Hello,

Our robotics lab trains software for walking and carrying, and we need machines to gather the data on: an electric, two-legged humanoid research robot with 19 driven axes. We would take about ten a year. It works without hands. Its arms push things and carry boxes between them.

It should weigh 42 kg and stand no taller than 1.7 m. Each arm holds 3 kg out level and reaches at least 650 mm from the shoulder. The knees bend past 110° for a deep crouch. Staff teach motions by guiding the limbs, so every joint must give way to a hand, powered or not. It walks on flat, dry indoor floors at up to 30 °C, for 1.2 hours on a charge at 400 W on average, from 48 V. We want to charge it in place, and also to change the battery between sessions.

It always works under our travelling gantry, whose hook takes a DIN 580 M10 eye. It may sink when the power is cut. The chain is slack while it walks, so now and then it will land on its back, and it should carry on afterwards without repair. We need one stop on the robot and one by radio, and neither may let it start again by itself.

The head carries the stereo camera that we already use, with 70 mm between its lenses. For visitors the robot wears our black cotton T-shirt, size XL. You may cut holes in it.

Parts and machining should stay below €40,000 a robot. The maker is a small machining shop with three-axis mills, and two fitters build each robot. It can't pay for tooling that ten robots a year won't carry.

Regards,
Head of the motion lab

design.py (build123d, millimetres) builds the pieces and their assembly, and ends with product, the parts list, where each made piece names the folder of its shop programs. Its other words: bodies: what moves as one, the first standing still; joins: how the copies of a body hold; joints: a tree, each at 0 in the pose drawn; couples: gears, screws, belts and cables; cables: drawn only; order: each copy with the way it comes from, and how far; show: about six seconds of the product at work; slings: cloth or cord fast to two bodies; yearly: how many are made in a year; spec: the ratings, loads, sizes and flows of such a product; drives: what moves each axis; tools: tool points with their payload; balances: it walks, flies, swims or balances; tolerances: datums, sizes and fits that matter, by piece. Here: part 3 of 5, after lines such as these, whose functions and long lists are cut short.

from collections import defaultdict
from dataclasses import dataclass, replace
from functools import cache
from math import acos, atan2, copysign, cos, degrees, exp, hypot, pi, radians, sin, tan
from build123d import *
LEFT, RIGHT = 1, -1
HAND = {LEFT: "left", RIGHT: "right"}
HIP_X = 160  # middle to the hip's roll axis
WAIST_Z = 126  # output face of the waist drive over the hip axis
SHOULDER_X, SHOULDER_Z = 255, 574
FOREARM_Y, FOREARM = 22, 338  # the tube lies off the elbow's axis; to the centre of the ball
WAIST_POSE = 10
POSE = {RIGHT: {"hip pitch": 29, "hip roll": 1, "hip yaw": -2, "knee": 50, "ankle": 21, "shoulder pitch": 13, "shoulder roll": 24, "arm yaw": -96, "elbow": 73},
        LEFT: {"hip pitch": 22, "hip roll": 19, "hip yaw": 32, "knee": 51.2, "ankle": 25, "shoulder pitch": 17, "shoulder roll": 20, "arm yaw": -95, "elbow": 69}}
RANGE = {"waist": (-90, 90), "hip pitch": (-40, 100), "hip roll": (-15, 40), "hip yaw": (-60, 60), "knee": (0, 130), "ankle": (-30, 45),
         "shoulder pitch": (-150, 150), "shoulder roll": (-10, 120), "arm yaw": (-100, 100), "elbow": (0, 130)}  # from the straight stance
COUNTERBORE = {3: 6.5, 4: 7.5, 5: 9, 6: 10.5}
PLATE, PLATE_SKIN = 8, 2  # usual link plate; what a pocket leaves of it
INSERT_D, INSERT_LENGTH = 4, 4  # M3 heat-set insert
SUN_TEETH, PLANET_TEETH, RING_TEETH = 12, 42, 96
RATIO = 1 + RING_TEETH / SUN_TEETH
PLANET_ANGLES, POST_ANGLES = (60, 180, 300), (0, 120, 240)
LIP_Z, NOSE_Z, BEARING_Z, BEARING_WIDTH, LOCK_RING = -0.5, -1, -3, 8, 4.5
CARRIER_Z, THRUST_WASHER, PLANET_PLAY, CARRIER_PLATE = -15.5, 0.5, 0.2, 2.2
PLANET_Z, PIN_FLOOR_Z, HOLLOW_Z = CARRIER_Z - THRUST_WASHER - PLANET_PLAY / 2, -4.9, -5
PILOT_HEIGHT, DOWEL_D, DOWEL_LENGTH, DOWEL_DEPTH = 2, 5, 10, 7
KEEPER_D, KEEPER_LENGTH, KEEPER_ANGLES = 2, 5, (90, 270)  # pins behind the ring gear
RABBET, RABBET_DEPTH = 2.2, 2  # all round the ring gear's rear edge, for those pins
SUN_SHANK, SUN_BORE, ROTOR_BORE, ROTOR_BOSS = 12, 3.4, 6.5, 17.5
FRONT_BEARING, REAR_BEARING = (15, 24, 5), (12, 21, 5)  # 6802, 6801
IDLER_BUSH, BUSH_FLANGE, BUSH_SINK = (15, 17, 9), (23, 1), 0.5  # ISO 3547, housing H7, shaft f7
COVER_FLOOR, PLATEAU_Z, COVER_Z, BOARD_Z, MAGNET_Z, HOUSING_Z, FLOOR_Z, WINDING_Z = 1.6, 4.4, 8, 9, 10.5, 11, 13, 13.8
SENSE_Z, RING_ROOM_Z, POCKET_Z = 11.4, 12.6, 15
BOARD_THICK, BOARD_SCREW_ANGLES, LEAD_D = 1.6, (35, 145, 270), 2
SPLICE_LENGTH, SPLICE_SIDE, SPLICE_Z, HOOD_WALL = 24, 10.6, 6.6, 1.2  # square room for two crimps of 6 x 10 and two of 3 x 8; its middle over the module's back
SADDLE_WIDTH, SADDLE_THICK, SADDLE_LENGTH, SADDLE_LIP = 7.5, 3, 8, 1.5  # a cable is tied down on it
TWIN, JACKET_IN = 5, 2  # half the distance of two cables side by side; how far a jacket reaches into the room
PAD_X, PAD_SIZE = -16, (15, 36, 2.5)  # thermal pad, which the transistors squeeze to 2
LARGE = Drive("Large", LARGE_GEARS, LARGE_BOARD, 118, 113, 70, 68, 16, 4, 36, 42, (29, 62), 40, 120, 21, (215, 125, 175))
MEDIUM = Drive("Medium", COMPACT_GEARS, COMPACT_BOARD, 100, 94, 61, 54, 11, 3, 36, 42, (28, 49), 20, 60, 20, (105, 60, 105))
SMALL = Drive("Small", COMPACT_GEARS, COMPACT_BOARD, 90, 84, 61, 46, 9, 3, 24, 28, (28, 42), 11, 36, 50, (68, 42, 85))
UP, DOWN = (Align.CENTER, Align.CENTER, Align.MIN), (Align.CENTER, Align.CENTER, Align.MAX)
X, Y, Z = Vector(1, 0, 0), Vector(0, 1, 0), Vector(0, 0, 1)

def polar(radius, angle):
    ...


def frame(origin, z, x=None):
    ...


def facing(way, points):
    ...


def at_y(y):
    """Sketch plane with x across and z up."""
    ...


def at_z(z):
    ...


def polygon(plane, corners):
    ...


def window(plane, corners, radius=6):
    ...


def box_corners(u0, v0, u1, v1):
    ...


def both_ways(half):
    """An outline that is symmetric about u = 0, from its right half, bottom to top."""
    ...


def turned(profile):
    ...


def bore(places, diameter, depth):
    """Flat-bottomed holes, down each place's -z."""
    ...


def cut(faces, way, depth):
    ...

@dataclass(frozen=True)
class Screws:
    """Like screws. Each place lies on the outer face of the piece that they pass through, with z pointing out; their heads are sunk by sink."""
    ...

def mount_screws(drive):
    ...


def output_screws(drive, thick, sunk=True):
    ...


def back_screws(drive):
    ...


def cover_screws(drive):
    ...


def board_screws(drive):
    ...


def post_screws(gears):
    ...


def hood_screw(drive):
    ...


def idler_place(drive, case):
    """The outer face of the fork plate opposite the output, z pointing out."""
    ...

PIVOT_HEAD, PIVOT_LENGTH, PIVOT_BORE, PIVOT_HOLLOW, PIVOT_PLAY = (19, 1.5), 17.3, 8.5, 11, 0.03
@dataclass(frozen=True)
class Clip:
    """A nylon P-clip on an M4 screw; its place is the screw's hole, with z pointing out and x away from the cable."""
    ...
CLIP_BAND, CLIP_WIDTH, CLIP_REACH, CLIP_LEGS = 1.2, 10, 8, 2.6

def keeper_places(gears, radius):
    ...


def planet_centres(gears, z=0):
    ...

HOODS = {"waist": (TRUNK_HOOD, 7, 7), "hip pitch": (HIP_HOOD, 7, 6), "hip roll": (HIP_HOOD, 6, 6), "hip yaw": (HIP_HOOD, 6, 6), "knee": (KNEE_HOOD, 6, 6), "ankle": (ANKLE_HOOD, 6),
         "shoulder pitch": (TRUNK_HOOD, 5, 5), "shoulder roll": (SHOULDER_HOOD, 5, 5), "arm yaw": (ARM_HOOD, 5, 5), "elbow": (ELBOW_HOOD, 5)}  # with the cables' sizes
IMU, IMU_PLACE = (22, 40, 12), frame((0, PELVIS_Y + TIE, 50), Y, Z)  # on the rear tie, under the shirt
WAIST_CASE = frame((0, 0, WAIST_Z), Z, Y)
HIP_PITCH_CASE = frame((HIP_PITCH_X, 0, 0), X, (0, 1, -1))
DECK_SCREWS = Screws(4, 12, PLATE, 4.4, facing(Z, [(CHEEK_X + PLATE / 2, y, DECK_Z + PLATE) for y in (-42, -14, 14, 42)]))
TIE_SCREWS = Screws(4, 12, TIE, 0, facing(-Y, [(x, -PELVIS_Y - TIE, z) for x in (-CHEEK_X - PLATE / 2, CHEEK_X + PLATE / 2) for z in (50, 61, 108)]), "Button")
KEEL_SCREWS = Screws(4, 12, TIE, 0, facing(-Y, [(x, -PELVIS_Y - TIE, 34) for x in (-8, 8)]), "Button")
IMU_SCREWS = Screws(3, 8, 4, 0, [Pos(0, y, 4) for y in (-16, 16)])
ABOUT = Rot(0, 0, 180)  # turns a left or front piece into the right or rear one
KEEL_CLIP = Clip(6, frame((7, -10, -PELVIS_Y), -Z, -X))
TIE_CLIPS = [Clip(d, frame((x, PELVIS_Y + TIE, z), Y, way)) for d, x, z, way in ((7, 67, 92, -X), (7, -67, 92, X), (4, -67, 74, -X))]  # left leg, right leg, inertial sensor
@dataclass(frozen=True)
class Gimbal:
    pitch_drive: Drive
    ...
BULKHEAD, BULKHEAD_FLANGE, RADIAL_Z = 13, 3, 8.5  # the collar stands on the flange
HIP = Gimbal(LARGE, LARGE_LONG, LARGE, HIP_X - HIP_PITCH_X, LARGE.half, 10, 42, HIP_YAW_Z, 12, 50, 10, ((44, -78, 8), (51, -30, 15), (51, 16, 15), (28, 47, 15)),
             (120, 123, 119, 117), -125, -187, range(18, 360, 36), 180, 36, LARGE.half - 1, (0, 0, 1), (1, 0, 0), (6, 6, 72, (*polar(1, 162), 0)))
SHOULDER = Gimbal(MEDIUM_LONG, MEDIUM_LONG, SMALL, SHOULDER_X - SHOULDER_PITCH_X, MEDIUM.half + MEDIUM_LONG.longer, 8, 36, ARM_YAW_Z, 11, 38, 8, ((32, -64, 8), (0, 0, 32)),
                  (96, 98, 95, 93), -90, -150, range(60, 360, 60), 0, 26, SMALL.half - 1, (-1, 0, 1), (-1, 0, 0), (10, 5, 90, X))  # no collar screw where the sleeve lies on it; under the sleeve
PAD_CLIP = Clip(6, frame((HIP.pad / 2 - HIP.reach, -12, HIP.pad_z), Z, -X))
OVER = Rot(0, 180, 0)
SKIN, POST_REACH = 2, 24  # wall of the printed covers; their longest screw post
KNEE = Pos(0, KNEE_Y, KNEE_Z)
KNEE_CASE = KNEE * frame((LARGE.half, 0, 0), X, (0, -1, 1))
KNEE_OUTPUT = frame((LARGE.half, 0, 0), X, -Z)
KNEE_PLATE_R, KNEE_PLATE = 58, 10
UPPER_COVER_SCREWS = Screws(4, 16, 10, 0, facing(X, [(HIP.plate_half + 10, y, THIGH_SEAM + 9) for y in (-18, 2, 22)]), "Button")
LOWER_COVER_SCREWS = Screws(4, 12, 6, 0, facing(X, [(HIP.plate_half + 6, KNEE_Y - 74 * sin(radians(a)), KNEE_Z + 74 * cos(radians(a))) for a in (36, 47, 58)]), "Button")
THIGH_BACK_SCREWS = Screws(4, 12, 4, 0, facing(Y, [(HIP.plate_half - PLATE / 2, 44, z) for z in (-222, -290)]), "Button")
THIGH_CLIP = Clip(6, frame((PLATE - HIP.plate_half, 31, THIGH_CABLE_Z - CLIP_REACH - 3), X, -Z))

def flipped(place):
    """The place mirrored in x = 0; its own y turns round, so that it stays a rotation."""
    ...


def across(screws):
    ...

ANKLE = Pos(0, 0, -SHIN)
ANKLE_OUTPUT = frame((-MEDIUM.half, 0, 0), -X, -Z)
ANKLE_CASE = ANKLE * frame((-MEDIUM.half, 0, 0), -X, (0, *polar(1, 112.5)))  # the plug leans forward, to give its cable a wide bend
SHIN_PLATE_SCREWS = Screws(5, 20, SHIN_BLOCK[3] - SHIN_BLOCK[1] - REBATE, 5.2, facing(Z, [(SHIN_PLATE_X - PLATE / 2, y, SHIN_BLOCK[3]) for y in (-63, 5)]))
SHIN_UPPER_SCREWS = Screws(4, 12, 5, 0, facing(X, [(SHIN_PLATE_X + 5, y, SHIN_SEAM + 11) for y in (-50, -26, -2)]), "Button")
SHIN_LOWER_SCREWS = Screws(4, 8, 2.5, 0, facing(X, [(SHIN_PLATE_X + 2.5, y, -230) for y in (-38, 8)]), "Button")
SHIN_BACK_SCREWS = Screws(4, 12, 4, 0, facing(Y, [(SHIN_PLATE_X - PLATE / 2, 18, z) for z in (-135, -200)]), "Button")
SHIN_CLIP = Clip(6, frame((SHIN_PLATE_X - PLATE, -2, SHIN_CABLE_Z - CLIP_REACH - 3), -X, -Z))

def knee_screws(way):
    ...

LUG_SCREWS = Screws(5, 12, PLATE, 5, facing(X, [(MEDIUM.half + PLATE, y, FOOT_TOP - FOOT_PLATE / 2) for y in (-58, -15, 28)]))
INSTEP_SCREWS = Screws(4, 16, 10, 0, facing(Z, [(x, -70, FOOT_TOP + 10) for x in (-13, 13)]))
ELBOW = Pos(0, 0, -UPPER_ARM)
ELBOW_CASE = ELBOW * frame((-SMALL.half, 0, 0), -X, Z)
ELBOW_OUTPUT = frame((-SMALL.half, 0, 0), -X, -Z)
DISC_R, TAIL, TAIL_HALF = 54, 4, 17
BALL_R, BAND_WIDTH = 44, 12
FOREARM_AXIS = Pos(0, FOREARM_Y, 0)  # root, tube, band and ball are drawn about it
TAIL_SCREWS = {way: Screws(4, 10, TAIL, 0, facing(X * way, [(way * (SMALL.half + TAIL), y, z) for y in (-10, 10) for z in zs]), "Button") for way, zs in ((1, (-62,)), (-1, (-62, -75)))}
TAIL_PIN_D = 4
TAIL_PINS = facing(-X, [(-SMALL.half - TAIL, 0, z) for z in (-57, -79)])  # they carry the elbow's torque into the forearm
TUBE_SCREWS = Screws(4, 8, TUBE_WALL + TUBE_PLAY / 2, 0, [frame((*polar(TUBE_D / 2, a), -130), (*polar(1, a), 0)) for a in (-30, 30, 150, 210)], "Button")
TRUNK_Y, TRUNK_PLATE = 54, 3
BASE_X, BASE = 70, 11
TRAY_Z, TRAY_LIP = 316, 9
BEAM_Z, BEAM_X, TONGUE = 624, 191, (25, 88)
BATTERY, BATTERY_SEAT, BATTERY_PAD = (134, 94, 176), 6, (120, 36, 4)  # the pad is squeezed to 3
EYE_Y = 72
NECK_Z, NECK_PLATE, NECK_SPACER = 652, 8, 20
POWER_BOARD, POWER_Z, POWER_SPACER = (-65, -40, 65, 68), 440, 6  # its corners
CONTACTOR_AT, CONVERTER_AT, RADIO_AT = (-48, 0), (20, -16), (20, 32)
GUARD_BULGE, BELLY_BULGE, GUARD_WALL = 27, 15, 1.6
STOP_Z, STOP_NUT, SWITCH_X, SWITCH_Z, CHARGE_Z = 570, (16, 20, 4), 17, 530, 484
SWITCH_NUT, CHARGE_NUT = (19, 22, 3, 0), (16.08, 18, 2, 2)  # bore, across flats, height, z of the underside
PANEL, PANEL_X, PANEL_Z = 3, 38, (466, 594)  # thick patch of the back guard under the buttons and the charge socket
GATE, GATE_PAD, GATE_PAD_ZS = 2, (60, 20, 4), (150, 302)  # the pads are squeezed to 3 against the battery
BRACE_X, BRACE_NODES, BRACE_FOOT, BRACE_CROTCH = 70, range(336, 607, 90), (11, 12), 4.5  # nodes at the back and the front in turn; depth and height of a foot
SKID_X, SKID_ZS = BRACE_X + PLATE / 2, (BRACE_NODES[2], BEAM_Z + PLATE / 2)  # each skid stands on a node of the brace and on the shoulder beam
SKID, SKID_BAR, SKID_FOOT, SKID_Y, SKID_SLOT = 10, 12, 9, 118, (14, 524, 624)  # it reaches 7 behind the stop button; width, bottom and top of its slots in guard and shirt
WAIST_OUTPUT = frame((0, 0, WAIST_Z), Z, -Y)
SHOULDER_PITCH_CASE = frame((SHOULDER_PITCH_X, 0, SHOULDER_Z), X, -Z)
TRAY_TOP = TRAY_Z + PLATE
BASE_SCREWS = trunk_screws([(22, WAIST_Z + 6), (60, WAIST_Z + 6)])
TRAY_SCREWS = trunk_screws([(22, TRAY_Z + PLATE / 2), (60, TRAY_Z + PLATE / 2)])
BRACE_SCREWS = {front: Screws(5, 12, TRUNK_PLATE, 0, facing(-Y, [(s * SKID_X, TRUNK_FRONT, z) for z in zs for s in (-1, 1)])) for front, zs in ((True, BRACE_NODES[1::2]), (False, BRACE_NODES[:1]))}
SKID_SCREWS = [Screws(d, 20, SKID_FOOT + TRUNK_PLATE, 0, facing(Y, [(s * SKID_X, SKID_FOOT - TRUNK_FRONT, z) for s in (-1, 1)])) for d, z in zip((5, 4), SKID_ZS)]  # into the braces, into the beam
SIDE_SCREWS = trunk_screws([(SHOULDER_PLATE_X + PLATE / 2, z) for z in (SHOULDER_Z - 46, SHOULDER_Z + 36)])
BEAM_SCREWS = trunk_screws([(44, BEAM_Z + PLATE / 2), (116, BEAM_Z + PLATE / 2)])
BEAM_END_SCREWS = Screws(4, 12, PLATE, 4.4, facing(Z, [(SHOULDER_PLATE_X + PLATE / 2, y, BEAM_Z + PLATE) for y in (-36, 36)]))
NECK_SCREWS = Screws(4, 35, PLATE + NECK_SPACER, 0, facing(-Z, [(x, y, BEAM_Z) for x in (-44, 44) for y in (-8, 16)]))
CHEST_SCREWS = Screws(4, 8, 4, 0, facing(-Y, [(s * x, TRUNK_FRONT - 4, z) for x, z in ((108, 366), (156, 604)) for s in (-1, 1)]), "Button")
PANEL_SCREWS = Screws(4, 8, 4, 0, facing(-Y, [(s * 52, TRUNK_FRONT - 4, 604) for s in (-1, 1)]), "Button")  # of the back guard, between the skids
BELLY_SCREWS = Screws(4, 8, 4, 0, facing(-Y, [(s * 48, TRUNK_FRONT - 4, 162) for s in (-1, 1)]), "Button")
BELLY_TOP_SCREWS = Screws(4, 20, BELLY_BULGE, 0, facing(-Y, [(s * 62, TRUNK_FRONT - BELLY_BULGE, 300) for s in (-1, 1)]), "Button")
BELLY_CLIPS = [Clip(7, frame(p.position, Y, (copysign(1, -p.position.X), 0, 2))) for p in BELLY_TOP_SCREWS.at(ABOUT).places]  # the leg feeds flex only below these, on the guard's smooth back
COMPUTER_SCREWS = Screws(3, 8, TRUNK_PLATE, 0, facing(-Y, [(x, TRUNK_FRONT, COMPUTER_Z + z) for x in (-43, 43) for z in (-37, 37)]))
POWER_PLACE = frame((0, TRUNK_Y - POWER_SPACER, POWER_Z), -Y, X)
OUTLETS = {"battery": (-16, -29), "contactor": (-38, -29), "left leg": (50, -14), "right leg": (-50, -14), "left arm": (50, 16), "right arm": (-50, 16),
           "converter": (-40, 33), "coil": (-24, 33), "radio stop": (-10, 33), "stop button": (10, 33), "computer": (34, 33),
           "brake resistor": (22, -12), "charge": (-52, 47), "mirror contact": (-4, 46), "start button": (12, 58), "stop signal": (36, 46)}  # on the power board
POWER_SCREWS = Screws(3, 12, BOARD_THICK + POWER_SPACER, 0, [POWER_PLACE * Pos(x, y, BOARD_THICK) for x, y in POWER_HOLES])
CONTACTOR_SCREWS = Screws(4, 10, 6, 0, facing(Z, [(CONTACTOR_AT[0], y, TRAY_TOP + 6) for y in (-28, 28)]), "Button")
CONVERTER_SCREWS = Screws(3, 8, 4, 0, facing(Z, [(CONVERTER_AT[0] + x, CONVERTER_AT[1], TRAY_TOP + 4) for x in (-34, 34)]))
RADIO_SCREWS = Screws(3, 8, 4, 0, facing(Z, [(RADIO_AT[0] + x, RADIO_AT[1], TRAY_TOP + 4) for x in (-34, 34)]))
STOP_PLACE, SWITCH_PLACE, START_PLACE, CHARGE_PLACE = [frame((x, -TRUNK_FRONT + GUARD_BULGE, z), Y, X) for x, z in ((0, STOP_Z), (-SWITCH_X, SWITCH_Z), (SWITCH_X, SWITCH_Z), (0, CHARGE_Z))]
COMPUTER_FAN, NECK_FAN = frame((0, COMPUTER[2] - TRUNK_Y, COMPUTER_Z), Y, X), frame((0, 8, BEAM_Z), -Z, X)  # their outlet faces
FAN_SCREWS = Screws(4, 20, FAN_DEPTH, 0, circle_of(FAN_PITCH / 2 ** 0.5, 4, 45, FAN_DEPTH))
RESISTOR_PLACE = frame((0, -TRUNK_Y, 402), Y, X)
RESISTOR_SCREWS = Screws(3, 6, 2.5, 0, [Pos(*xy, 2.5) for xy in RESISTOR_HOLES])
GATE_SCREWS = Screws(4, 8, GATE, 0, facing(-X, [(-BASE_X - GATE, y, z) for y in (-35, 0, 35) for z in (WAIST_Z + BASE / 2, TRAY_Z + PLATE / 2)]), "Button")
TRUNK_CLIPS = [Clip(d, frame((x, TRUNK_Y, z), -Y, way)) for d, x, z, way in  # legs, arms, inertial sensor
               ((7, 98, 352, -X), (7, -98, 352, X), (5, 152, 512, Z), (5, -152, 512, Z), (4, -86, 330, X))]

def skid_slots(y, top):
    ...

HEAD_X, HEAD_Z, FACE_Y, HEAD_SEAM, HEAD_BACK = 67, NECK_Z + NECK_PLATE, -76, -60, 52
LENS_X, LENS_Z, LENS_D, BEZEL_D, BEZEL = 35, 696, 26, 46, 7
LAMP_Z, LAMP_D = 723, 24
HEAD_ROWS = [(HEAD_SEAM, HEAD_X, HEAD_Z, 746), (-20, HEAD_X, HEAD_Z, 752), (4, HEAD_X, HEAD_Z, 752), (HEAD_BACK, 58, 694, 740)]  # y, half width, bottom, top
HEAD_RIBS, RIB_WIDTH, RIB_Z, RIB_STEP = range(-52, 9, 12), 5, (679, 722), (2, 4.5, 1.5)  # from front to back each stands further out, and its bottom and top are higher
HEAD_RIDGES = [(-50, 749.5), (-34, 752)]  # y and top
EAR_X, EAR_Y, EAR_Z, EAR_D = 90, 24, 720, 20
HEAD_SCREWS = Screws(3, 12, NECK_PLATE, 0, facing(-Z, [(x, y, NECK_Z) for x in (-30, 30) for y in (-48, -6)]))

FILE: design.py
FACE_SCREWS = Screws(3, 20, 16, 0, facing(Y, [(x, HEAD_SEAM + 16, z) for x, z in ((-57, 671), (57, 671), (-53, 727), (53, 727))]))
CAMERA_Y = FACE_Y + 10
CAMERA_SCREWS = Screws(3, 6, 2, 0, facing(Y, [(x, CAMERA_Y + 2, 684) for x in (-10, 10)]))


def head_section(y, half, bottom, top, wall=0):
    corners = both_ways([(half - 12 - wall / 2, bottom + wall), (half - wall, bottom + 13 + wall / 2), (half - wall, top - 24 - wall / 2), (half - 18 - wall / 2, top - 5 - wall), (0, top - wall)])
    return window(at_y(y), corners, 8 - wall)


def make_head_shell():
    with BuildPart() as shell:
        loft([head_section(*row) for row in HEAD_ROWS], ruled=True)
        for k, y in enumerate(HEAD_RIBS):
            out, low, high = [k * one for one in RIB_STEP]
            rib = [(HEAD_X - 1, RIB_Z[0]), (HEAD_X + 2 + out, RIB_Z[0] + low), (HEAD_X + 2 + out, RIB_Z[1] + high), (HEAD_X - 8, RIB_Z[1] + high)]
            extrude(polygon(at_y(y - RIB_WIDTH / 2), both_ways(rib)), RIB_WIDTH, dir=Y)
        for y, top in HEAD_RIDGES:
            extrude(head_section(y, HEAD_X - 4, LENS_Z, top), RIB_WIDTH, dir=Y)
        add(frame((0, EAR_Y, EAR_Z), X) * revolve(turned([(0, -EAR_X), (EAR_D, -EAR_X, 2), (EAR_D, EAR_X, 2), (0, EAR_X)]), Axis.Z, mode=Mode.PRIVATE))
        room = loft([head_section(y - SKIN * (y == HEAD_BACK), *row, SKIN) for y, *row in HEAD_ROWS], ruled=True, mode=Mode.PRIVATE)
        posts = [p * Solid.make_cylinder(5.5, FACE_SCREWS.thick) for p in FACE_SCREWS.mouths] + [p * Pos(0, 0, -7) * Solid.make_cylinder(4.5, 7) for p in HEAD_SCREWS.mouths]
        add(room.cut(*posts), mode=Mode.SUBTRACT)
        FACE_SCREWS.clear()
        bore([p * Pos(0, 0, 120) for p in FACE_SCREWS.places], COUNTERBORE[3], 120)
        bore(HEAD_SCREWS.mouths, INSERT_D, INSERT_LENGTH + 1.5)
        bore([frame((0, -27, HEAD_Z), -Z)], 22, SKIN)  # cable way
    return shell.part


def make_face_plate():
    _, half, bottom, top = HEAD_ROWS[0]
    eyes = facing(-Y, [(x, FACE_Y - BEZEL, LENS_Z) for x in (-LENS_X, LENS_X)])
    with BuildPart() as face:
        loft([head_section(HEAD_SEAM, half, bottom, top), head_section(FACE_Y, half - 1, bottom + 2, top - 4)])
        room = loft([head_section(HEAD_SEAM, half, bottom, top, SKIN), head_section(FACE_Y + SKIN, half - 1, bottom + 2, top - 4, SKIN)], mode=Mode.PRIVATE)
        add(room.cut(*[p * Pos(0, 0, -16) * Solid.make_cylinder(5, 16) for p in FACE_SCREWS.mouths + CAMERA_SCREWS.mouths]), mode=Mode.SUBTRACT)
        for eye in eyes:
            add(eye * revolve(turned([(LENS_D, -BEZEL - 1), (BEZEL_D, -BEZEL - 1), (BEZEL_D, 0, 1), (BEZEL_D - 8, 0), (LENS_D + 4, -4), (LENS_D, -4)]), Axis.Z, mode=Mode.PRIVATE))
        bore(eyes, LENS_D + 0.6, BEZEL + SKIN)
        bore([frame((0, FACE_Y, LAMP_Z), -Y)], LAMP_D + 0.6, SKIN)
        bore(FACE_SCREWS.mouths + CAMERA_SCREWS.mouths, INSERT_D, INSERT_LENGTH + 1.5)
    return face.part


def make_stereo_camera():
    with BuildPart() as camera:
        extrude(window(at_y(CAMERA_Y), both_ways([(46, 680), (50, 690), (50, 712), (14, 712), (14, 737)]), 2), 2, dir=Y)
        with Locations(*facing(-Y, [(x, CAMERA_Y, LENS_Z) for x in (-LENS_X, LENS_X)])):
            Cylinder(LENS_D / 2, 10, align=UP)
        with Locations(frame((0, CAMERA_Y, LAMP_Z), -Y)):
            Cylinder(LAMP_D / 2, 8, align=UP)
        CAMERA_SCREWS.clear()
    return camera.part


def make_lens(diameter):
    with BuildPart() as lens:
        with BuildSketch(Plane.XZ):
            with BuildLine():
                Polyline((0, 4), (0, 0), (diameter / 2, 0), (diameter / 2, 1.5))
                TangentArc((0, 4), (diameter / 2, 1.5), tangent=(1, 0))
            make_face()
        revolve(axis=Axis.Z)
    return lens.part


def make_neck_plate():
    with BuildPart() as plate:
        extrude(window(at_z(NECK_Z), box_corners(-54, -62, 54, 24), 6), NECK_PLATE, dir=Z)
        cut([window(at_z(NECK_Z), box_corners(*corners), 6) for corners in ((-25, -57, 25, 19), (35, -57, 49, -14), (-49, -57, -35, -14))], Z, NECK_PLATE)
        HEAD_SCREWS.clear()
        NECK_SCREWS.tap(through=NECK_PLATE)
    return plate.part


# ---------------------------------------------------------------- shirt
CLOTH = 1.2
CLOTH_POINTS = 56
# z, half width, front, back, fullness, twist: the hem lies on the pelvis, so the cloth twists with the waist
HEM_HALF, CHEST_DEPTH = 95.8, 87.4  # it lies on the corners of the pelvis and on the chest guard
SHIRT_ROWS = [(36, HEM_HALF, 76, 106, 6, -WAIST_POSE), (85, HEM_HALF, 77, 110, 6, -WAIST_POSE), (135, 94, 79, 110, 6, -8), (185, 92, 81, 106, 5, -2), (235, 97, 82, 99, 5, 0), (285, 112, 85, 93, 4.5, 0),
              (330, 143, 88, 90, 4, 0), (375, 188, CHEST_DEPTH, 91, 4, 0), (430, 214, CHEST_DEPTH, 92, 5, 0), (490, 226, CHEST_DEPTH, 93, 6, 0), (545, 228, CHEST_DEPTH, 93, 6, 0),
              (590, 228, CHEST_DEPTH, 94, 6, 0), (610, 228, 86, 95, 6, 0), (623, 226, 80, 96, 6, 0), (630.5, 220, 73, 96, 6, 0), (633.5, 206, 69, 96, 6, 0), (634.4, 182, 67, 96, 6, 0),
              (635.2, 152, 66, 96, 5.5, 0), (636.5, 122, 65, 96, 5, 0), (637.5, 96, 64, 96, 4.5, 0), (639, 78, 64, 96, 4, 0), (642, 68, 64, 96, 4, 0)]
SHIRT_FOLDS = [(38, 20, 395, 110, 3.5), (142, -20, 395, 110, 3.5), (55, 25, 90, 45, 3), (125, -25, 90, 45, 3)]  # angle round the body, slant, height, length, depth
HEM_RISE = 62  # over the hips
COLLAR_PEAK, COLLAR_Z = (18, 9), 635  # half width and height of the fold at the front of the neck; where the collar begins
ARMHOLE = ((172, 358), (184, 635))  # x and z of the seam at the armpit and on the shoulder
# the sleeves' sections on the upper arm: outer and inner edge (x, z) and half depth
SLEEVE_ROWS = {RIGHT: [((14, 63), (-143, -164), 82), ((49, 37), (-137, -168), 78), ((58, -10), (-129, -175), 73), ((62, -70), (-120, -187), 65), ((67, -130), (-112, -206), 63),
                       ((71, -190), (-106, -234), 63), ((75, -249), (-102, -270), 65), ((80, -308), (-98, -310), 68)],
               LEFT: [((19, 61), (-148, -176), 82), ((55, 34), (-145, -180), 78), ((60, -12), (-141, -188), 73), ((62, -70), (-135, -202), 65), ((69, -130), (-126, -222), 63),
                      ((73, -190), (-113, -248), 63), ((76, -247), (-96, -277), 65), ((76, -299), (-76, -308), 68)]}
SLEEVE_HANG = {RIGHT: 4.4, LEFT: 1.2}  # backward, until the sleeve lies on the arm's collar
SLEEVE_FOLDS = [(36, 14, 13), (62, 9, 4), (100, 8, 5), (132, 8, 4), (250, 10, 4), (295, 10, 3), (320, 16, 6)]  # angle round the sleeve, width, height; the first falls from the corner of the yoke, the last lies over the yaw drive's cable
CLOTH_ANGLES = [360 * k / CLOTH_POINTS for k in range(CLOTH_POINTS)]


def oval(angle, fullness):
    """A point of a full oval with half sizes 1."""
    u, v = polar(1, angle)
    size = (abs(u) ** fullness + abs(v) ** fullness) ** (-1 / fullness)
    return u * size, v * size


def cloth_tube(rows):
    """Cloth through rings of points; its inside lies one thickness behind them."""
    hem = lambda end, beside: [p + (q - p) * 0.15 for p, q in zip(end, beside)]
    rows, inside = [rows[0], hem(*rows[:2]), *rows[1:-1], hem(rows[-1], rows[-2]), rows[-1]], []
    for k, ring in enumerate(rows):
        before, after = rows[max(k - 1, 0)], rows[min(k + 1, len(rows) - 1)]
        normals = [(ring[(i + 1) % CLOTH_POINTS] - ring[i - 1]).cross((after[i] - p if k + 1 < len(rows) else p - before[i]).normalized() + (p - before[i] if k else after[i] - p).normalized()) for i, p in enumerate(ring)]
        inward = copysign(CLOTH, sum(n.dot(ring[i - CLOTH_POINTS // 2] - ring[i]) for i, n in enumerate(normals)))
        inside.append([p + n.normalized() * inward for p, n in zip(ring, normals)])
    wires = [[Wire([Edge.make_spline(ring, periodic=True, parameters=list(range(CLOTH_POINTS + 1)))]) for ring in skin] for skin in (rows, inside)]
    faces = [Shell.make_loft(skin).face() for skin in wires] + [Face.make_surface_from_curves(wires[0][k], wires[1][k]) for k in (0, -1)]
    return Solid(Shell(faces)).fix()


def armhole(side):
    (x0, z0), (x1, z1) = ARMHOLE
    return Plane(origin=(side * x0, 0, z0), x_dir=(side * (x1 - x0), 0, z1 - z0), z_dir=(side * (z1 - z0), 0, x0 - x1))


@cache
def shirt_tube():
    rows = []
    for z, half, front, back, fullness, twist in SHIRT_ROWS:
        ring = []
        for angle in CLOTH_ANGLES:
            u, v = oval(angle, fullness)
            fold = sum(depth * exp(-((z - height) / length) ** 2 - ((angle - middle + slant * (z - height) / length) / 6) ** 2) for middle, slant, height, length, depth in SHIRT_FOLDS)
            lift = HEM_RISE * abs(u) ** 3 * max(0, (235 - z) / (235 - SHIRT_ROWS[0][0])) ** 1.5
            lift += COLLAR_PEAK[1] * exp(-(u * half / COLLAR_PEAK[0]) ** 2) * (v > 0) * max(0, (z - COLLAR_Z) / (SHIRT_ROWS[-1][0] - COLLAR_Z))
            ring.append(Vector(u * (half + fold), -v * ((front if v > 0 else back) + fold), z + lift).rotate(Axis.Z, twist))
        rows.append(ring)
    return cloth_tube(rows)


def make_shirt_body():
    with BuildPart() as shirt:
        add(shirt_tube())
        for side in HAND:
            with Locations(armhole(side)):
                Box(900, 400, 100, align=UP, mode=Mode.SUBTRACT)
        for place, d in ((STOP_PLACE, 34), (CHARGE_PLACE, 24)):
            bore([place * Pos(0, 0, 20)], d, 20)
        cut(skid_slots(SKID_Y, SKID_SLOT[2]), -Y, SKID_Y - TRUNK_Y)
    return shirt.part


def armhole_ring(side):
    """Where the sleeve is sewn on, in the order of its own rings."""
    plane = armhole(side)
    seam = section(shirt_tube(), plane, mode=Mode.PRIVATE).face().outer_wire()
    box = plane.to_local_coords(seam).bounding_box()
    points = seam.positions([k / 1500 for k in range(1500)])
    angles = [degrees(atan2(-p.Y / box.size.Y, (plane.to_local_coords(p).X - box.center().X) / box.size.X)) for p in points]
    return [min(zip(points, angles), key=lambda pair: abs((pair[1] - angle + 180) % 360 - 180))[0] for angle in CLOTH_ANGLES]


def make_sleeve(side):
    pose = POSE[side]
    arm = Pos(SHOULDER_X, 0, SHOULDER_Z) * Rot(-pose["shoulder pitch"], 0, 0) * Rot(0, -pose["shoulder roll"], 0)
    rows = [[p + armhole(side).z_dir * 0.5 for p in armhole_ring(side)]]
    for k, (outer, inner, depth) in enumerate(SLEEVE_ROWS[side], 1):
        a, b = [(arm * Pos(x, 0, z)).position for x, z in (outer, inner)]
        b = Vector(max(b.X, ARMHOLE[0][0] + 4 * k), b.Y * k / len(SLEEVE_ROWS[side]), b.Z)  # at the armpit the cloth stays with the trunk
        middle, along, ring = (a + b) / 2 + Y * SLEEVE_HANG[side] * sin(pi * k / 10) ** 2, (a - b) / 2, []
        for angle in CLOTH_ANGLES:
            u, v = oval(angle, 3 + 2.4 / k)
            fold = sin(pi * k / 9) * sum(height * exp(-((angle - at + 4 * k - 16) / width) ** 2) for at, width, height in SLEEVE_FOLDS)
            point = middle + along * u - Y * v * (depth * (1 + 0.1 * min(u, 0)) + fold)
            ring.append(Vector(side * point.X, point.Y, point.Z))
        rows.append(ring)
    with BuildPart() as sleeve:
        add(cloth_tube(rows))
    return sleeve.part


# ---------------------------------------------------------------- putting it together
PLACES, BODIES = defaultdict(list), defaultdict(list)  # piece: where its copies lie; body: its copies
JOINS, JOINTS, COUPLES, DRIVES, GROUPS = [], [], [], [], []
SCREWS = {}  # piece: head, diameter, length
PLUGS = {}  # axis: the body that its plug is on, and where the axes of its cables leave the hood, with z pointing out


def listed(vector):
    return [round(value, 4) for value in vector]

def toward(place, way):
    return listed((place * Pos(Vector(way))).position - place.position)


def put(piece, body, *places):
    """New copies of a piece on a body; gives their names."""
    first = len(PLACES[piece]) + 1
    PLACES[piece] += places
    copies = [f"{piece}-{first + k}" for k in range(len(places))]
    BODIES[body] += copies
    return copies


def join(copies, others, how):
    JOINS.extend([copy, other, how] for copy, other in zip(copies, others * len(copies)))


def first(copies):
    return {"put": copies}


def step(copies, place, way, travel):
    """The copies come in from that way, as seen from the place."""
    return {"put": copies, "from": toward(place, way), "travel": travel}


def group(name, *steps):
    GROUPS.append({"group": name, "steps": [one for some in steps for one in (some if isinstance(some, list) else [some])]})
    return ["@" + name]


def fasten(body, place, *patterns):
    """Screws, driven home; those that point the same way go in one step."""
    steps = {}
    for screws in patterns:
        SCREWS[screws.name] = (screws.head, screws.d, screws.length)
        for seat in screws.at(place).seats:
            steps.setdefault(str(toward(seat, Z)), step([], seat, Z, screws.length + screws.sink + 1))["put"] += put(screws.name, body, seat)
    return list(steps.values())


def fit_clips(body, place, *clips, screws=None):
    """Each clip is closed round its cable, then screwed down."""
    steps = []
    for clip in clips:
        seat = place * clip.seat
        steps += [step(put(clip.name, body, seat), seat, Z, 4), *fasten(body, place, screws or clip.screws)]
    return steps


def inserts(body, place, host, screws):
    mouths = screws.at(place).mouths
    copies = put("Insert", body, *mouths)
    join(copies, host, "press")
    return step(copies, mouths[0], Z, INSERT_LENGTH + 1)


def ball_bearing(name, place, inner_body, shaft, outer_body, seat):
    inner, outer = put(f"{name} inner ring", inner_body, place), put(f"{name} outer ring", outer_body, place)
    join(inner, shaft, "press")
    join(outer, seat, "glue")
    return inner + outer


def hinge(name, on, moves, place, way, **more):
    JOINTS.append({"name": name, "type": "hinge", "on": on, "moves": moves, "at": listed(place.position), "axis": toward(place, way), **more})


def pin_length(gears):
    return round(PIN_FLOOR_Z - gears.end)


def fit_plug(axis, drive, case, held, mouth, socket, kind, *cables):
    """The harness is finished on the bench, with each plug in its hood and each cable tied to its saddle; gives the steps that plug one in."""
    at = case * Pos(0, 0, -drive.longer)
    plug, hood, lid = put("Drive plug", held, mouth), put(f"{kind.name} plug hood", held, at), put("Hood lid", held, at * kind.lid)
    ties = [put(f"Cable tie {d}", held, at * saddle)[0] for d, saddle in zip(cables, kind.saddles)]
    join(plug + lid, hood, "glue")
    join(ties, hood, "tie")
    join(plug, socket, "press")  # its sprung contacts
    PLUGS[axis] = (held, [at * saddle * Pos(d / 2, 0, 0) for d, saddle in zip(cables, kind.saddles)])
    finished = group(f"{axis} plug", first(hood), step(plug, case, -X, 20), step(lid, case, kind.lid_way, 3), {"put": ties, "in_place": "tied"})
    return [step(finished, case, X, 25), *fasten(held, case, hood_screw(drive))]


def fit_module(axis, drive, case, output, held, driven, sense, hood):
    """A joint module with its housing on the body held and its carrier on the body driven; sense is 1 where the joint counts about the module's z."""
    gears, size, stage, rotor = drive.gearing, drive.name, drive.gearing.name, f"{axis} rotor"
    turn = (case.inverse() * output * Pos(X)).position
    angle = degrees(atan2(turn.Y, turn.X))
    spun, back, planet_ratio = case * Rot(0, 0, RATIO * angle), case * Pos(0, 0, drive.back), -RING_TEETH / PLANET_TEETH

    carrier, housing = put(f"{stage} carrier", driven, output), put(f"{size} housing", held, case)
    pins = put(f"Planet pin {gears.pin}x{pin_length(gears)}", driven, *[output * p for p in planet_centres(gears, gears.end)])
    dowel = put(f"Pin {DOWEL_D}x{DOWEL_LENGTH}", driven, output * Pos(gears.output_pcd / 2, 0, -DOWEL_DEPTH))
    race = Pos(0, 0, BEARING_Z - BEARING_WIDTH)
    rollers = put(f"{stage} roller inner ring", driven, output * race) + put(f"{stage} roller outer ring", held, case * race)
    clamp = put(f"{stage} clamp ring", driven, output)
    join(pins + dowel + clamp, carrier, "press")  # the inner ring slides on, and is clamped between the carrier's shoulder and the clamp ring
    join(rollers[1:], housing, "glue")
    out = group(f"{axis} output", first(carrier), step(rollers, case, Z, 15), step(clamp, case, Z, 6), step(pins, case, -Z, 14), step(dowel, case, Z, DOWEL_LENGTH))

    ring, stands = put(f"{stage} ring gear", held, case), [case * p for p in keeper_places(gears, gears.ring_od / 2 - RABBET_DEPTH)]
    keepers = put(f"Pin {KEEPER_D}x{KEEPER_LENGTH}", held, *stands)
    join(ring + keepers, housing, "press")
    wheels, planets = [], []
    for k, seat in enumerate(planet_centres(gears), 1):
        body, place = f"{axis} planet {k}", output * seat * Rot(0, 0, PLANET_ANGLES[k - 1] + planet_ratio * angle)
        wheel, needles = put(f"{stage} planet gear", body, place), put(f"{stage} needle bearing", body, place * Pos(0, 0, PLANET_Z - gears.face))
        join(needles, wheel, "press")
        planets.append(step(group(body, first(wheel), step(needles, case, -Z, gears.face + 1)), case, -Z, drive.length))
        hinge(body, driven, body, place, Z * sense)
        COUPLES.append({"follows": body, "drive": axis, "ratio": planet_ratio, "between": wheel + ring})
        wheels += wheel
    plate = put(f"{stage} carrier plate", driven, output)
    join(pins, plate, "press")
    front, rear = [step(put(f"{stage} thrust washer", driven, *[output * p for p in planet_centres(gears, z)]), case, -Z, drive.length) for z in (CARRIER_Z - THRUST_WASHER, gears.end + CARRIER_PLATE)]

    bell, magnets, sun = [put(piece, rotor, spun) for piece in (f"{size} rotor bell", f"{size} magnet ring", f"{stage} sun gear")]
    join(magnets, bell, "glue")
    join(sun, bell, "press")  # on its knurl
    hub, core, winding = [put(f"{size} {piece}", held, case) for piece in ("stator hub", "stator core", "stator winding")]
    join(core, hub, "glue")
    spinner = group(rotor, first(bell), step(sun, case, Z, SUN_SHANK + 2),
                    step(ball_bearing("Front rotor bearing", case * Pos(0, 0, gears.hub_front - FRONT_BEARING[2]), rotor, bell, held, hub), case, -Z, 30), step(magnets, case, -Z, 40))
    ring_magnet = put("Ring magnet", rotor, back * Pos(0, 0, MAGNET_Z))
    join(ring_magnet, bell, "glue")
    motor = group(f"{axis} motor", first(hub), step(core + winding, case, Z, 35), step(spinner, case, Z, 35),
                  step(ball_bearing("Rear rotor bearing", back * Pos(0, 0, FLOOR_Z), rotor, bell, held, hub), case, -Z, 12), step(ring_magnet, case, -Z, 6))
    hinge(rotor, held, rotor, case, Z * sense)
    COUPLES.append({"follows": rotor, "drive": axis, "ratio": RATIO, "between": sun + wheels[:1]})
    DRIVES.append({"joint": axis, "by": core + magnets, "rated": drive.rated, "peak": drive.peak, "speed": round(degrees(drive.speed))})

    rod, sense_magnet = put(f"{size if drive.longer else stage} sense rod", driven, output), put("Sense magnet", driven, back * Pos(0, 0, SENSE_Z))
    join(sense_magnet, rod, "glue")
    join(rod, carrier, "press")
    feeler = group(f"{axis} sense rod", first(rod), step(sense_magnet, case, -Z, 4))
    underside = back * Pos(0, 0, BOARD_Z) * Rot(180, 0, 0)
    mouth = underside * Pos(drive.board.socket, 0, BOARD_THICK)
    board, socket = put(f"{drive.board.name} driver board", held, underside), put("Drive socket", held, mouth)
    join(socket + winding, board, "solder")
    cover, pad = put(f"{drive.size} drive cover", held, case * Pos(0, 0, -drive.longer)), put("Thermal pad", held, back * Pos(PAD_X, 0, PLATEAU_Z))
    join(pad, cover, "glue")
    driver = group(f"{axis} driver", first(board), step(socket, case, -Z, 5))
    lid = group(f"{axis} lid", first(cover), step(pad, case, Z, 10))
    module = group(f"{axis} module", first(housing), step(out, case, -Z, drive.length + 5), step(put(f"{stage} lock ring", held, case), case, -Z, drive.length),
                   step(ring, case, -Z, drive.length), [step([pin], stand, Z, 15) for pin, stand in zip(keepers, stands)],
                   front, planets, rear, step(plate, case, -Z, drive.length), fasten(driven, output, post_screws(gears)),
                   step(motor, case, -Z, drive.length), step(feeler, case, -Z, drive.length), step(driver, case, -Z, 6), fasten(held, case, board_screws(drive)),
                   step(lid, case, -Z, 10), fasten(held, case, cover_screws(drive)))
    return module, fit_plug(axis, drive, case, held, mouth, socket, *hood)


def fit_axis(name, side, parent, child, place, way, drive, case, output, inverted=False):
    """A driven joint with its module; gives the steps that mount the module in its plate and plug it in."""
    axis = f"{HAND[side]} {name}" if side else name
    drawn = POSE[side][name] if side else WAIST_POSE
    hinge(axis, parent, child, place, way, range=[limit - drawn for limit in RANGE[name]])
    held, driven = (child, parent) if inverted else (parent, child)
    sense = round(Vector(toward(place, way)).dot(Vector(toward(case, Z)))) * (-1 if inverted else 1)
    hood, *cables = HOODS[name]
    module, plug = fit_module(axis, drive, case, output, held, driven, sense, (hood, *(cables[::-1] if side == LEFT else cables)))
    return [step(module, case, -Z, 15), *fasten(held, case, mount_screws(drive)), *plug]


def sided(side, thing):
    """A left place, clip or pattern of screws, taken to that side."""
    if isinstance(thing, Clip):
        return replace(thing, place=sided(side, thing.place))
    return thing if side == LEFT else across(thing) if isinstance(thing, Screws) else flipped(thing)


def turned_over(side, turn):
    """A left piece that serves on the right when it is turned."""
    return Pos() if side == LEFT else turn


def fit_idler(axis, drive, case, held, stay, driven, fork, clips=()):
    """The second bearing of a fork, which floats along the axis; gives the two plates as groups, with bush and pivot pin pressed in."""
    pivot = idler_place(drive, case)
    pin, bush = put("Pivot pin", driven, pivot), put("Idler bush", held, case * Pos(0, 0, drive.back - PLATE + BUSH_SINK) * Rot(180, 0, 0))
    join(bush, stay, "press")
    join(pin, fork, "press")
    return group(f"{axis} stay", first(stay), step(bush, case, -Z, IDLER_BUSH[2] + 1), *clips), group(f"{axis} idler", first(fork), step(pin, pivot, Z, PIVOT_LENGTH + 2))


@dataclass(frozen=True)
class Limb:
    """Bodies and frames of a hip or shoulder, from the link that carries it to the limb."""
    side: int
    gimbal: Gimbal
    name: str
    axes: tuple
    bodies: tuple
    centre: Location

    angles = property(lambda limb: [POSE[limb.side][axis] for axis in limb.axes])
    bracket = property(lambda limb: limb.centre * Rot(-limb.angles[0], 0, 0))
    yoke = property(lambda limb: limb.bracket * Rot(0, -limb.side * limb.angles[1], 0))
    link = property(lambda limb: limb.yoke * Rot(0, 0, limb.side * limb.angles[2]))


def fit_gimbal(limb, pitch_case, inner_frame, covers):
    """Gives the steps that mount the pitch module, and those that hang the whole limb on its output."""
    side, g, (root, bracket, yoke, link) = limb.side, limb.gimbal, limb.bodies
    hand, over, about = HAND[side], turned_over(side, OVER), turned_over(side, ABOUT)
    pitch_output, roll_case, yaw_case = limb.bracket * sided(side, g.pitch_output), limb.bracket * sided(side, g.roll_case), limb.link * sided(side, g.yaw_case)
    roll_output, yaw_output = limb.yoke * g.roll_output, limb.yoke * g.yaw_output
    pitch = fit_axis(limb.axes[0], side, root, bracket, limb.centre, -X, g.pitch_drive, pitch_case, pitch_output)
    roll = fit_axis(limb.axes[1], side, bracket, yoke, limb.bracket, -Y * side, g.drive, roll_case, roll_output)
    yaw = fit_axis(limb.axes[2], side, yoke, link, limb.yoke, Z * side, g.yaw_drive, yaw_case, yaw_output, inverted=True)
    yaw[0]["travel"] = g.yaw_z - g.bulkhead_z
    roll[0]["travel"] = g.drive.length
    roll[-2] = {"put": roll[-2]["put"], "path": [toward(roll_case, X * 12), toward(limb.bracket, Z * 70)]}  # the plug comes down from above, and then goes into its socket
    piece = lambda name, body, place: put(f"{limb.name} {name}", body, place)
    hanging = group(f"{hand} {limb.name.lower()} limb", first(piece("collar", link, limb.link * about)), yaw, step(piece("yoke base", yoke, limb.yoke), limb.yoke, Z, 6),
                    fasten(yoke, yaw_output, output_screws(g.yaw_drive, g.base)), step(inner_frame, limb.link, -Z, BULKHEAD + 3), fasten(link, limb.link, sided(side, g.collar_screws)),
                    fit_clips(link, limb.link, sided(side, g.collar_clip), screws=sided(side, g.collar_clip_screw)), covers)
    stay, rear = fit_idler(f"{hand} {limb.axes[1]}", g.drive, roll_case, bracket, piece("roll stay", bracket, limb.bracket * over), yoke, piece("yoke rear", yoke, limb.yoke))
    return pitch, [step(piece("roll bracket", bracket, limb.bracket * over), pitch_output, Z, 6), *fasten(bracket, pitch_output, output_screws(g.pitch_drive, g.pad, sunk=False)), *roll,
                   step(stay, limb.bracket, Y, 70), *fasten(bracket, limb.bracket, sided(side, g.stay_screws)), *fasten(bracket, roll_case, back_screws(g.drive)),
                   step(piece("yoke front", yoke, limb.yoke), roll_output, Z, 6), *fasten(yoke, roll_output, output_screws(g.drive, g.front)),
                   step(hanging, limb.yoke, -Z, 20), *fasten(yoke, limb.yoke, g.yoke_screws(-1)), step(rear, limb.yoke, Y, 10), *fasten(yoke, limb.yoke, g.yoke_screws(1)),
                   *fit_clips(bracket, limb.bracket, *[sided(side, clip) for clip in [g.stay_clip] + [PAD_CLIP] * (g is HIP)])]


def fit_bulkhead(limb):
    link, screws, place = limb.bodies[-1], limb.gimbal.plate_screws, limb.link * turned_over(limb.side, ABOUT)
    bulkhead, key = put(f"{limb.name} bulkhead", link, place), put(f"Pin {DOWEL_D}x{DOWEL_LENGTH}", link, place * limb.gimbal.key * Pos(0, 0, -DOWEL_LENGTH))
    join(key, bulkhead, "press")
    keyed = group(f"{link} bulkhead", first(bulkhead), step(key, place * limb.gimbal.key, Z, DOWEL_LENGTH + 1))
    return [step(keyed, limb.link, Z, 5), *fasten(link, limb.link, screws, screws.at(ABOUT))]


def fit_cover(piece, body, place, way, screws):
    return [step(put(piece, body, place), place, way, 90), *fasten(body, place, screws, across(screws))]


def fit_leg(side):
    hand, pose = HAND[side], POSE[side]
    thigh, shin, foot = [f"{hand} {link}" for link in ("thigh", "shin", "foot")]
    hip = Limb(side, HIP, "Hip", ("hip pitch", "hip roll", "hip yaw"), ("pelvis", f"{hand} hip", f"{hand} hip yoke", thigh), PELVIS * Pos(side * HIP_X, 0, 0))
    at_thigh = hip.link
    at_shin = at_thigh * KNEE * Rot(pose["knee"], 0, 0)
    at_foot = at_shin * ANKLE * Rot(-pose["ankle"], 0, 0)
    FRAMES.update(zip((*hip.bodies[1:], shin, foot), (hip.bracket, hip.yoke, at_thigh, at_shin, at_foot)))
    piece = lambda name, body: put(f"{hand.capitalize()} {name}", body, FRAMES[body])

    sole, tread = put("Sole", foot, at_foot), put("Foot plate", foot, at_foot)
    join(sole, tread, "glue")
    shoe = group(f"{hand} shoe", first(tread), step(sole, at_foot, -Z, 6), step(put("Instep cover", foot, at_foot), at_foot, Z, 5), fasten(foot, at_foot, INSTEP_SCREWS))
    case, output = at_shin * sided(side, ANKLE_CASE), at_foot * sided(side, ANKLE_OUTPUT)
    stay, lug = fit_idler(f"{hand} ankle", MEDIUM, case, shin, piece("shin outer plate", shin), foot, piece("outer lug", foot), fit_clips(shin, at_shin, sided(side, SHIN_CLIP)))
    lower_leg = group(f"{hand} lower leg", first(piece("shin inner plate", shin)), fit_axis("ankle", side, shin, foot, at_foot, -X, MEDIUM, case, output),
                      step(stay, case, -Z, 5), fasten(shin, case, back_screws(MEDIUM)),
                      step(put("Shin block", shin, at_shin), at_shin, Z, 5), fasten(shin, at_shin, SHIN_PLATE_SCREWS, across(SHIN_PLATE_SCREWS)),
                      fit_cover("Shin lower cover", shin, at_shin, -Y, SHIN_LOWER_SCREWS), fit_cover("Shin upper cover", shin, at_shin, -Y, SHIN_UPPER_SCREWS),
                      fit_cover("Shin back cover", shin, at_shin, Y, SHIN_BACK_SCREWS),
                      step(piece("inner lug", foot), output, Z, 12), fasten(foot, output, output_screws(MEDIUM, PLATE)), step(shoe, output, -Z, 10),
                      step(lug, output, -Z, 12), fasten(foot, at_foot, LUG_SCREWS, across(LUG_SCREWS)))

    case, output = at_thigh * sided(side, KNEE_CASE), at_shin * sided(side, KNEE_OUTPUT)
    stay, fork = fit_idler(f"{hand} knee", LARGE, case, thigh, piece("thigh inner plate", thigh), shin, piece("knee inner plate", shin),
                           fit_clips(thigh, at_thigh, sided(side, THIGH_CLIP)))
    bone = group(f"{hand} thigh frame", first(piece("thigh outer plate", thigh)), fit_axis("knee", side, thigh, shin, at_shin, X, LARGE, case, output),
                 step(stay, case, -Z, 5), fasten(thigh, case, back_screws(LARGE)), fit_bulkhead(hip))
    rest = [*fit_cover("Thigh upper cover", thigh, at_thigh, -Y, UPPER_COVER_SCREWS), *fit_cover("Thigh lower cover", thigh, at_thigh, -Y, LOWER_COVER_SCREWS),
            *fit_cover("Thigh back cover", thigh, at_thigh, Y, THIGH_BACK_SCREWS),
            step(piece("knee outer plate", shin), output, Z, 12), *fasten(shin, output, output_screws(LARGE, KNEE_PLATE)), step(lower_leg, at_shin, -Z, 100),
            step(fork, output, -Z, 12), *fasten(shin, at_shin, sided(side, knee_screws(1)), sided(side, knee_screws(-1)))]
    pitch, leg = fit_gimbal(hip, PELVIS * sided(side, HIP_PITCH_CASE), bone, rest)
    return group(f"{hand} cheek", first(put("Pelvis cheek", "pelvis", PELVIS * turned_over(side, ABOUT))), pitch), leg


def fit_arm(side):
    hand, about = HAND[side], turned_over(side, ABOUT)
    upper, fore = f"{hand} upper arm", f"{hand} forearm"
    shoulder = Limb(side, SHOULDER, "Shoulder", ("shoulder pitch", "shoulder roll", "arm yaw"), ("trunk", f"{hand} shoulder", f"{hand} shoulder yoke", upper), TRUNK * Pos(side * SHOULDER_X, 0, SHOULDER_Z))
    at_upper = shoulder.link
    at_fore = at_upper * ELBOW * Rot(-POSE[side]["elbow"], 0, 0)
    FRAMES.update(zip((*shoulder.bodies[1:], fore), (shoulder.bracket, shoulder.yoke, at_upper, at_fore)))
    along = at_fore * FOREARM_AXIS * about
    root, tube, ball, band = [put(piece, fore, along) for piece in ("Forearm root", "Forearm tube", "Hand ball", "Wrist band")]
    join(ball + band, tube, "glue")
    TOOLS.append({"on": ball[0], "at": listed((along * Pos(0, 0, -FOREARM)).position), "payload_kg": 3})
    forearm = group(fore, first(tube), step(band, along, -Z, BAND_WIDTH + 2), step(ball, along, -Z, 25), step(root, along, Z, 40), fasten(fore, along, TUBE_SCREWS))
    case, output = at_upper * sided(side, ELBOW_CASE), at_fore * sided(side, ELBOW_OUTPUT)
    disc = lambda name: put(f"{hand.capitalize()} elbow {name} disc", fore, at_fore)
    stay, fork = fit_idler(f"{hand} elbow", SMALL, case, upper, put("Arm outer plate", upper, at_upper * about), fore, disc("outer"))
    bone = group(f"{hand} arm frame", first(put("Arm inner plate", upper, at_upper * about)), fit_axis("elbow", side, upper, fore, at_fore, -X, SMALL, case, output),
                 step(stay, case, -Z, 5), fasten(upper, case, back_screws(SMALL)), fit_bulkhead(shoulder))
    inner, dowels = disc("inner"), put(f"Pin {TAIL_PIN_D}x{2 * TAIL}", fore, *[along * p * Pos(0, 0, -2 * TAIL) for p in TAIL_PINS])
    join(dowels + dowels, inner + inner + root + root, "press")
    rest = [step(inner, output, Z, 6), *fasten(fore, output, output_screws(SMALL, PLATE)), step(forearm, along, -Z, 35), step(fork, output, -Z, 10),
            step(dowels, along, -X, 2 * TAIL + 1), *fasten(fore, along, *TAIL_SCREWS.values())]
    pitch, arm = fit_gimbal(shoulder, TRUNK * sided(side, SHOULDER_PITCH_CASE), bone, rest)
    return group(f"{hand} shoulder plate", first(put("Shoulder plate", "trunk", TRUNK * about)), pitch), arm


def fit_head():
    piece = lambda name, *places: put(name, "trunk", *[TRUNK * p for p in places or [Pos()]])
    face, shell, camera = piece("Face plate"), piece("Head shell"), piece("Stereo camera")
    lenses = piece("Camera lens", *facing(-Y, [(x, CAMERA_Y - 10, LENS_Z) for x in (-LENS_X, LENS_X)])) + piece("Lamp lens", frame((0, CAMERA_Y - 8, LAMP_Z), -Y))
    mask = group("face", first(face), inserts("trunk", TRUNK, face, FACE_SCREWS), inserts("trunk", TRUNK, face, CAMERA_SCREWS), step(camera + lenses, TRUNK, Y, 25), fasten("trunk", TRUNK, CAMERA_SCREWS))
    return group("head", first(shell), inserts("trunk", TRUNK, shell, HEAD_SCREWS), step(mask, TRUNK, -Y, 8), fasten("trunk", TRUNK, FACE_SCREWS),
                 step(piece("Neck plate"), TRUNK, -Z, 5), fasten("trunk", TRUNK, HEAD_SCREWS))


def fit_button(name, part, place, travel):
    """A bought switch with its own spring or latch."""
    at, moves = TRUNK * place, name.lower()
    body, cap = put(f"{name} body", "trunk", at), put(f"{name} {part}", moves, at)
    JOINTS.append({"name": moves, "type": "slide", "on": "trunk", "moves": moves, "at": listed(at.position), "axis": toward(at, -Z), "range": [0, travel], "holds_by": cap + body})
    return body + cap


def fit_fan(name, place):
    at = TRUNK * place
    hinge(name, "trunk", name, at, Z)
    return [step(put("Fan frame", "trunk", at) + put("Fan rotor", name, at), at, Z, 5), *fasten("trunk", at, FAN_SCREWS)]


def fit_trunk(shoulders):
    piece = lambda name, *places: put(name, "trunk", *[TRUNK * p for p in places or [Pos()]])
    screw = lambda *patterns: fasten("trunk", TRUNK, *patterns)
    come = lambda copies, way, travel: step(copies, TRUNK, way, travel)
    both = lambda screws: (screws, screws.at(ABOUT))
    tray, pad = piece("Battery tray"), piece("Battery pad", Pos(0, 0, TRAY_Z - BATTERY_PAD[2]))
    join(pad, tray, "glue")
    tray = group("tray", first(tray), come(pad, -Z, 8), come(piece("Contactor") + piece("Converter", Pos(*CONVERTER_AT, TRAY_TOP)) + piece("Radio stop", Pos(*RADIO_AT, TRAY_TOP)), Z, 5),
                 screw(CONTACTOR_SCREWS, CONVERTER_SCREWS, RADIO_SCREWS))
    front = group("front plate", first(piece("Trunk front plate")), come(piece("Computer"), Y, 5), screw(COMPUTER_SCREWS), fit_fan("computer fan", COMPUTER_FAN),
                  come(piece("Brake resistor", RESISTOR_PLACE), Y, 5), screw(RESISTOR_SCREWS.at(RESISTOR_PLACE)))
    back = group("back plate", first(piece("Trunk back plate", ABOUT)), come(piece("Board spacer", *POWER_SCREWS.mouths), -Y, 5), come(piece("Power board", POWER_PLACE), -Y, 5), screw(POWER_SCREWS),
                 fit_clips("trunk", TRUNK, *TRUNK_CLIPS))
    beam = group("beam", first(piece("Shoulder beam")), come(piece("Eye bolt", Pos(0, EYE_Y, BEAM_Z + PLATE)), Z, 20), come(piece("Eye nut", Pos(0, EYE_Y, BEAM_Z - 8.4)), -Z, 12),
                 come(piece("Neck spacer", *[p * Pos(0, 0, -PLATE - NECK_SPACER) for p in NECK_SCREWS.places]), Z, 5), come(fit_head(), Z, 5), screw(NECK_SCREWS), fit_fan("neck fan", NECK_FAN))
    switches = [one for name, place in (("Main switch", SWITCH_PLACE), ("Start switch", START_PLACE)) for one in
                (come(fit_button(name, "button", place, 2.5), Y, 40), come(piece(f"{name} nut", place * Pos(0, 0, -PANEL - SWITCH_NUT[2])), -Y, 36))]
    shield = group("back guard", first(piece("Back guard", ABOUT)), come(fit_button("Stop button", "head", STOP_PLACE, 4), Y, 12),
                   come(piece("Stop button nut", STOP_PLACE * Pos(0, 0, -PANEL - STOP_NUT[2])), -Y, 10), come(piece("Stop button contacts", STOP_PLACE), -Y, 5), switches,
                   come(piece("Charge socket", CHARGE_PLACE * Pos(0, 0, -PANEL)), -Y, 15), come(piece("Charge socket nut", CHARGE_PLACE * Pos(0, 0, -CHARGE_NUT[3])), Y, 10))
    gates = []
    for hand, turn, way in (("left", ABOUT, X), ("right", Pos(), -X)):
        gate, cushions = piece("Battery gate", turn), piece("Gate pad", *[turn * frame((-BASE_X, 0, z), X, Y) for z in GATE_PAD_ZS])
        join(cushions, gate, "glue")
        gates.append([come(group(f"{hand} gate", first(gate), come(cushions, -way, 5)), way, 15), *screw(GATE_SCREWS.at(turn))])
    return [come(piece("Trunk base"), Z, 6), *fasten("trunk", TRUNK * WAIST_OUTPUT, output_screws(MEDIUM, BASE)),
            come(front, -Y, 60), *screw(BASE_SCREWS), come(tray, Y, 120), *screw(TRAY_SCREWS), come(piece("Trunk brace", Pos(), Pos(-2 * BRACE_X - PLATE, 0, 0)), Y, 120), *screw(BRACE_SCREWS[True]),
            come(back, Y, 20), *screw(*[screws.at(ABOUT) for screws in (BASE_SCREWS, TRAY_SCREWS, BRACE_SCREWS[False])]),
            *[come(shoulders[side], Z, 150) for side in HAND], *screw(*both(SIDE_SCREWS)), come(beam, Z, 30), *screw(*both(BEAM_SCREWS), *both(BEAM_END_SCREWS)),
            come(piece("Crash skid", Pos(), Pos(-2 * SKID_X, 0, 0)), Y, 5), *screw(*SKID_SCREWS),
            come(piece("Chest guard") + piece("Belly guard"), -Y, 8), come(shield, Y, 70), come(piece("Belly guard", ABOUT), Y, 8),
            *screw(*both(CHEST_SCREWS), PANEL_SCREWS.at(ABOUT), *both(BELLY_SCREWS), BELLY_TOP_SCREWS),
            *[one for clip in BELLY_CLIPS for one in fit_clips("trunk", TRUNK, clip, screws=replace(clip.screws, length=25, thick=CLIP_LEGS + BELLY_BULGE))],
            *gates[0], come(piece("Battery", Pos(0, 0, WAIST_Z + BASE)), -X, 160), *gates[1]]


def fit_pelvis(cheeks):
    piece = lambda name, turn=Pos(): put(name, "pelvis", PELVIS * turn)
    screw = lambda *patterns: fasten("pelvis", PELVIS, *patterns)
    return [first(piece("Pelvis deck")), *fit_axis("waist", 0, "pelvis", "trunk", PELVIS, Z, MEDIUM, PELVIS * WAIST_CASE, TRUNK * WAIST_OUTPUT),
            step(cheeks[LEFT], PELVIS, -Z, 10), *screw(DECK_SCREWS), step(piece("Pelvis tie"), PELVIS, -Y, 5), step(piece("Pelvis keel"), PELVIS, -X, 10),
            step(cheeks[RIGHT], PELVIS, -X, 70), *screw(DECK_SCREWS.at(ABOUT)), step(piece("Pelvis tie", ABOUT), PELVIS, Y, 5), *screw(TIE_SCREWS, KEEL_SCREWS, TIE_SCREWS.at(ABOUT), KEEL_SCREWS.at(ABOUT)),
            step(piece("Inertial sensor", IMU_PLACE), PELVIS, Y, 5), *screw(IMU_SCREWS.at(IMU_PLACE)), *fit_clips("pelvis", PELVIS, *TIE_CLIPS, *[sided(side, KEEL_CLIP) for side in HAND])]


HIP_Z = 739.2  # with both soles on the floor
PELVIS = Pos(0, 0, HIP_Z)
TRUNK = PELVIS * Rot(0, 0, WAIST_POSE)
FRAMES, TOOLS = {"pelvis": PELVIS, "trunk": TRUNK}, []
BODIES["pelvis"] = []
LEGS, ARMS = {side: fit_leg(side) for side in HAND}, {side: fit_arm(side) for side in HAND}
STEPS = fit_pelvis({side: LEGS[side][0] for side in HAND}) + LEGS[LEFT][1] + LEGS[RIGHT][1] + fit_trunk({side: ARMS[side][0] for side in HAND}) + ARMS[LEFT][1] + ARMS[RIGHT][1]
SHIRT_BODY, = put("Shirt body", "trunk", TRUNK)
SLEEVES = {hand: put(f"{hand.capitalize()} sleeve", f"{hand} shoulder yoke", TRUNK)[0] for hand in HAND.values()}
STEPS.append({"put": [SHIRT_BODY, *SLEEVES.values()], "in_place": "opened"})  # the shirt is bought whole, gets its holes for the stop button, the skids and the charge socket, and is pulled over the raised arms
join(list(SLEEVES.values()), [SHIRT_BODY], "sew")
join(list(SLEEVES.values()), ["Shoulder collar-1", "Shoulder collar-2"], "linked")  # the arm only runs through the sleeve, which lies loose on its collar
SLINGS = [[SHIRT_BODY, "trunk", "pelvis"]] + [[sleeve, "trunk", f"{hand} upper arm"] for hand, sleeve in SLEEVES.items()]


# ---------------------------------------------------------------- harness
def route(body, points, side=LEFT):
    return [[body, listed((FRAMES[body] * Pos(side * x, y, z)).position)] for x, y, z in points]

def plug(axis, lead=0):
    """The way over a saddle into a hood. Each takes the cable from the drive before it and the one to the next."""
    body, exits = PLUGS[axis]
    return [[body, listed((exits[lead < 0] * Pos(0, 0, z)).position)] for z in (SADDLE_LENGTH, 0, -HOOD_WALL - JACKET_IN)]


def outlet(name, *lead, across=0):
    """The way to a connector of the power board."""
    x, z = OUTLETS[name]
    return route("trunk", [*lead, (x + across, TRUNK_Y - 34, POWER_Z + z), (x + across, TRUNK_Y - POWER_SPACER - BOARD_THICK, POWER_Z + z)])


def held(clip, heading, across=0):
    """The way through a clip, in its link's frame."""
    ends = [(clip.seat * Pos(across, s * CLIP_WIDTH / 2, clip.d / 2 + CLIP_BAND)).position for s in (-1, 1)]
    return [tuple(end) for end in sorted(ends, key=heading.dot)]


def cable(d, through, colour="black"):
    return {"d": d, "finish": f"{colour} rubber", "through": through}


# Each cable that crosses a joint is clipped on both sides of it, with a loop between that lasts for the joint's whole range.
WAIST_LOOP = {LEFT: ([(43, 80, 275), (14, 88, 256), (-22, 93, 234), (-54, 94, 208), (-62, 94, 184)], [(-62, 88, 160), (-22, 99, 147), (38, 93, 137), (72, 79, 125), (79, 71, 108)]),
              RIGHT: ([(43, 79, 273), (16, 81, 246), (-22, 84, 224), (-54, 85, 206), (-66, 84, 182)], [(-41, 91, 156), (6, 90, 140), (46, 86, 132), (71, 78, 123), (79, 70, 107)])}
THIGH_LOOP = {LEFT: [(79, -39, -146), (100, -48, -139), (130, -46, -141), (158, -47, -168), (162, -56, -206), (116, -68, -226), (58, -82, -230), (24, -70, -232)],
              RIGHT: [(77, -38, -152), (95, -48, -165), (119, -47, -190), (120, -59, -218), (90, -79, -227), (46, -84, -227), (20, -68, -232)]}
KNEE_LOOP = {LEFT: ([(-32, 70, -272), (-48, 82, -284), (-62, 72, -312), (-63, 48, -342)], [(-60, -12, -20), (-57, 4, -99), (-55, 26, -160), (-42, 58, -192), (-16, 68, -210), (8, 54, -216)]),
             RIGHT: ([(-33, 72, -271), (-60, 88, -286), (-92, 79, -323), (-76, 71, -375)], [(-69, 21, -45), (-88, 40, -120), (-116, 45, -215), (-94, 64, -262), (-44, 78, -244), (-10, 70, -222), (9, 53, -216)])}
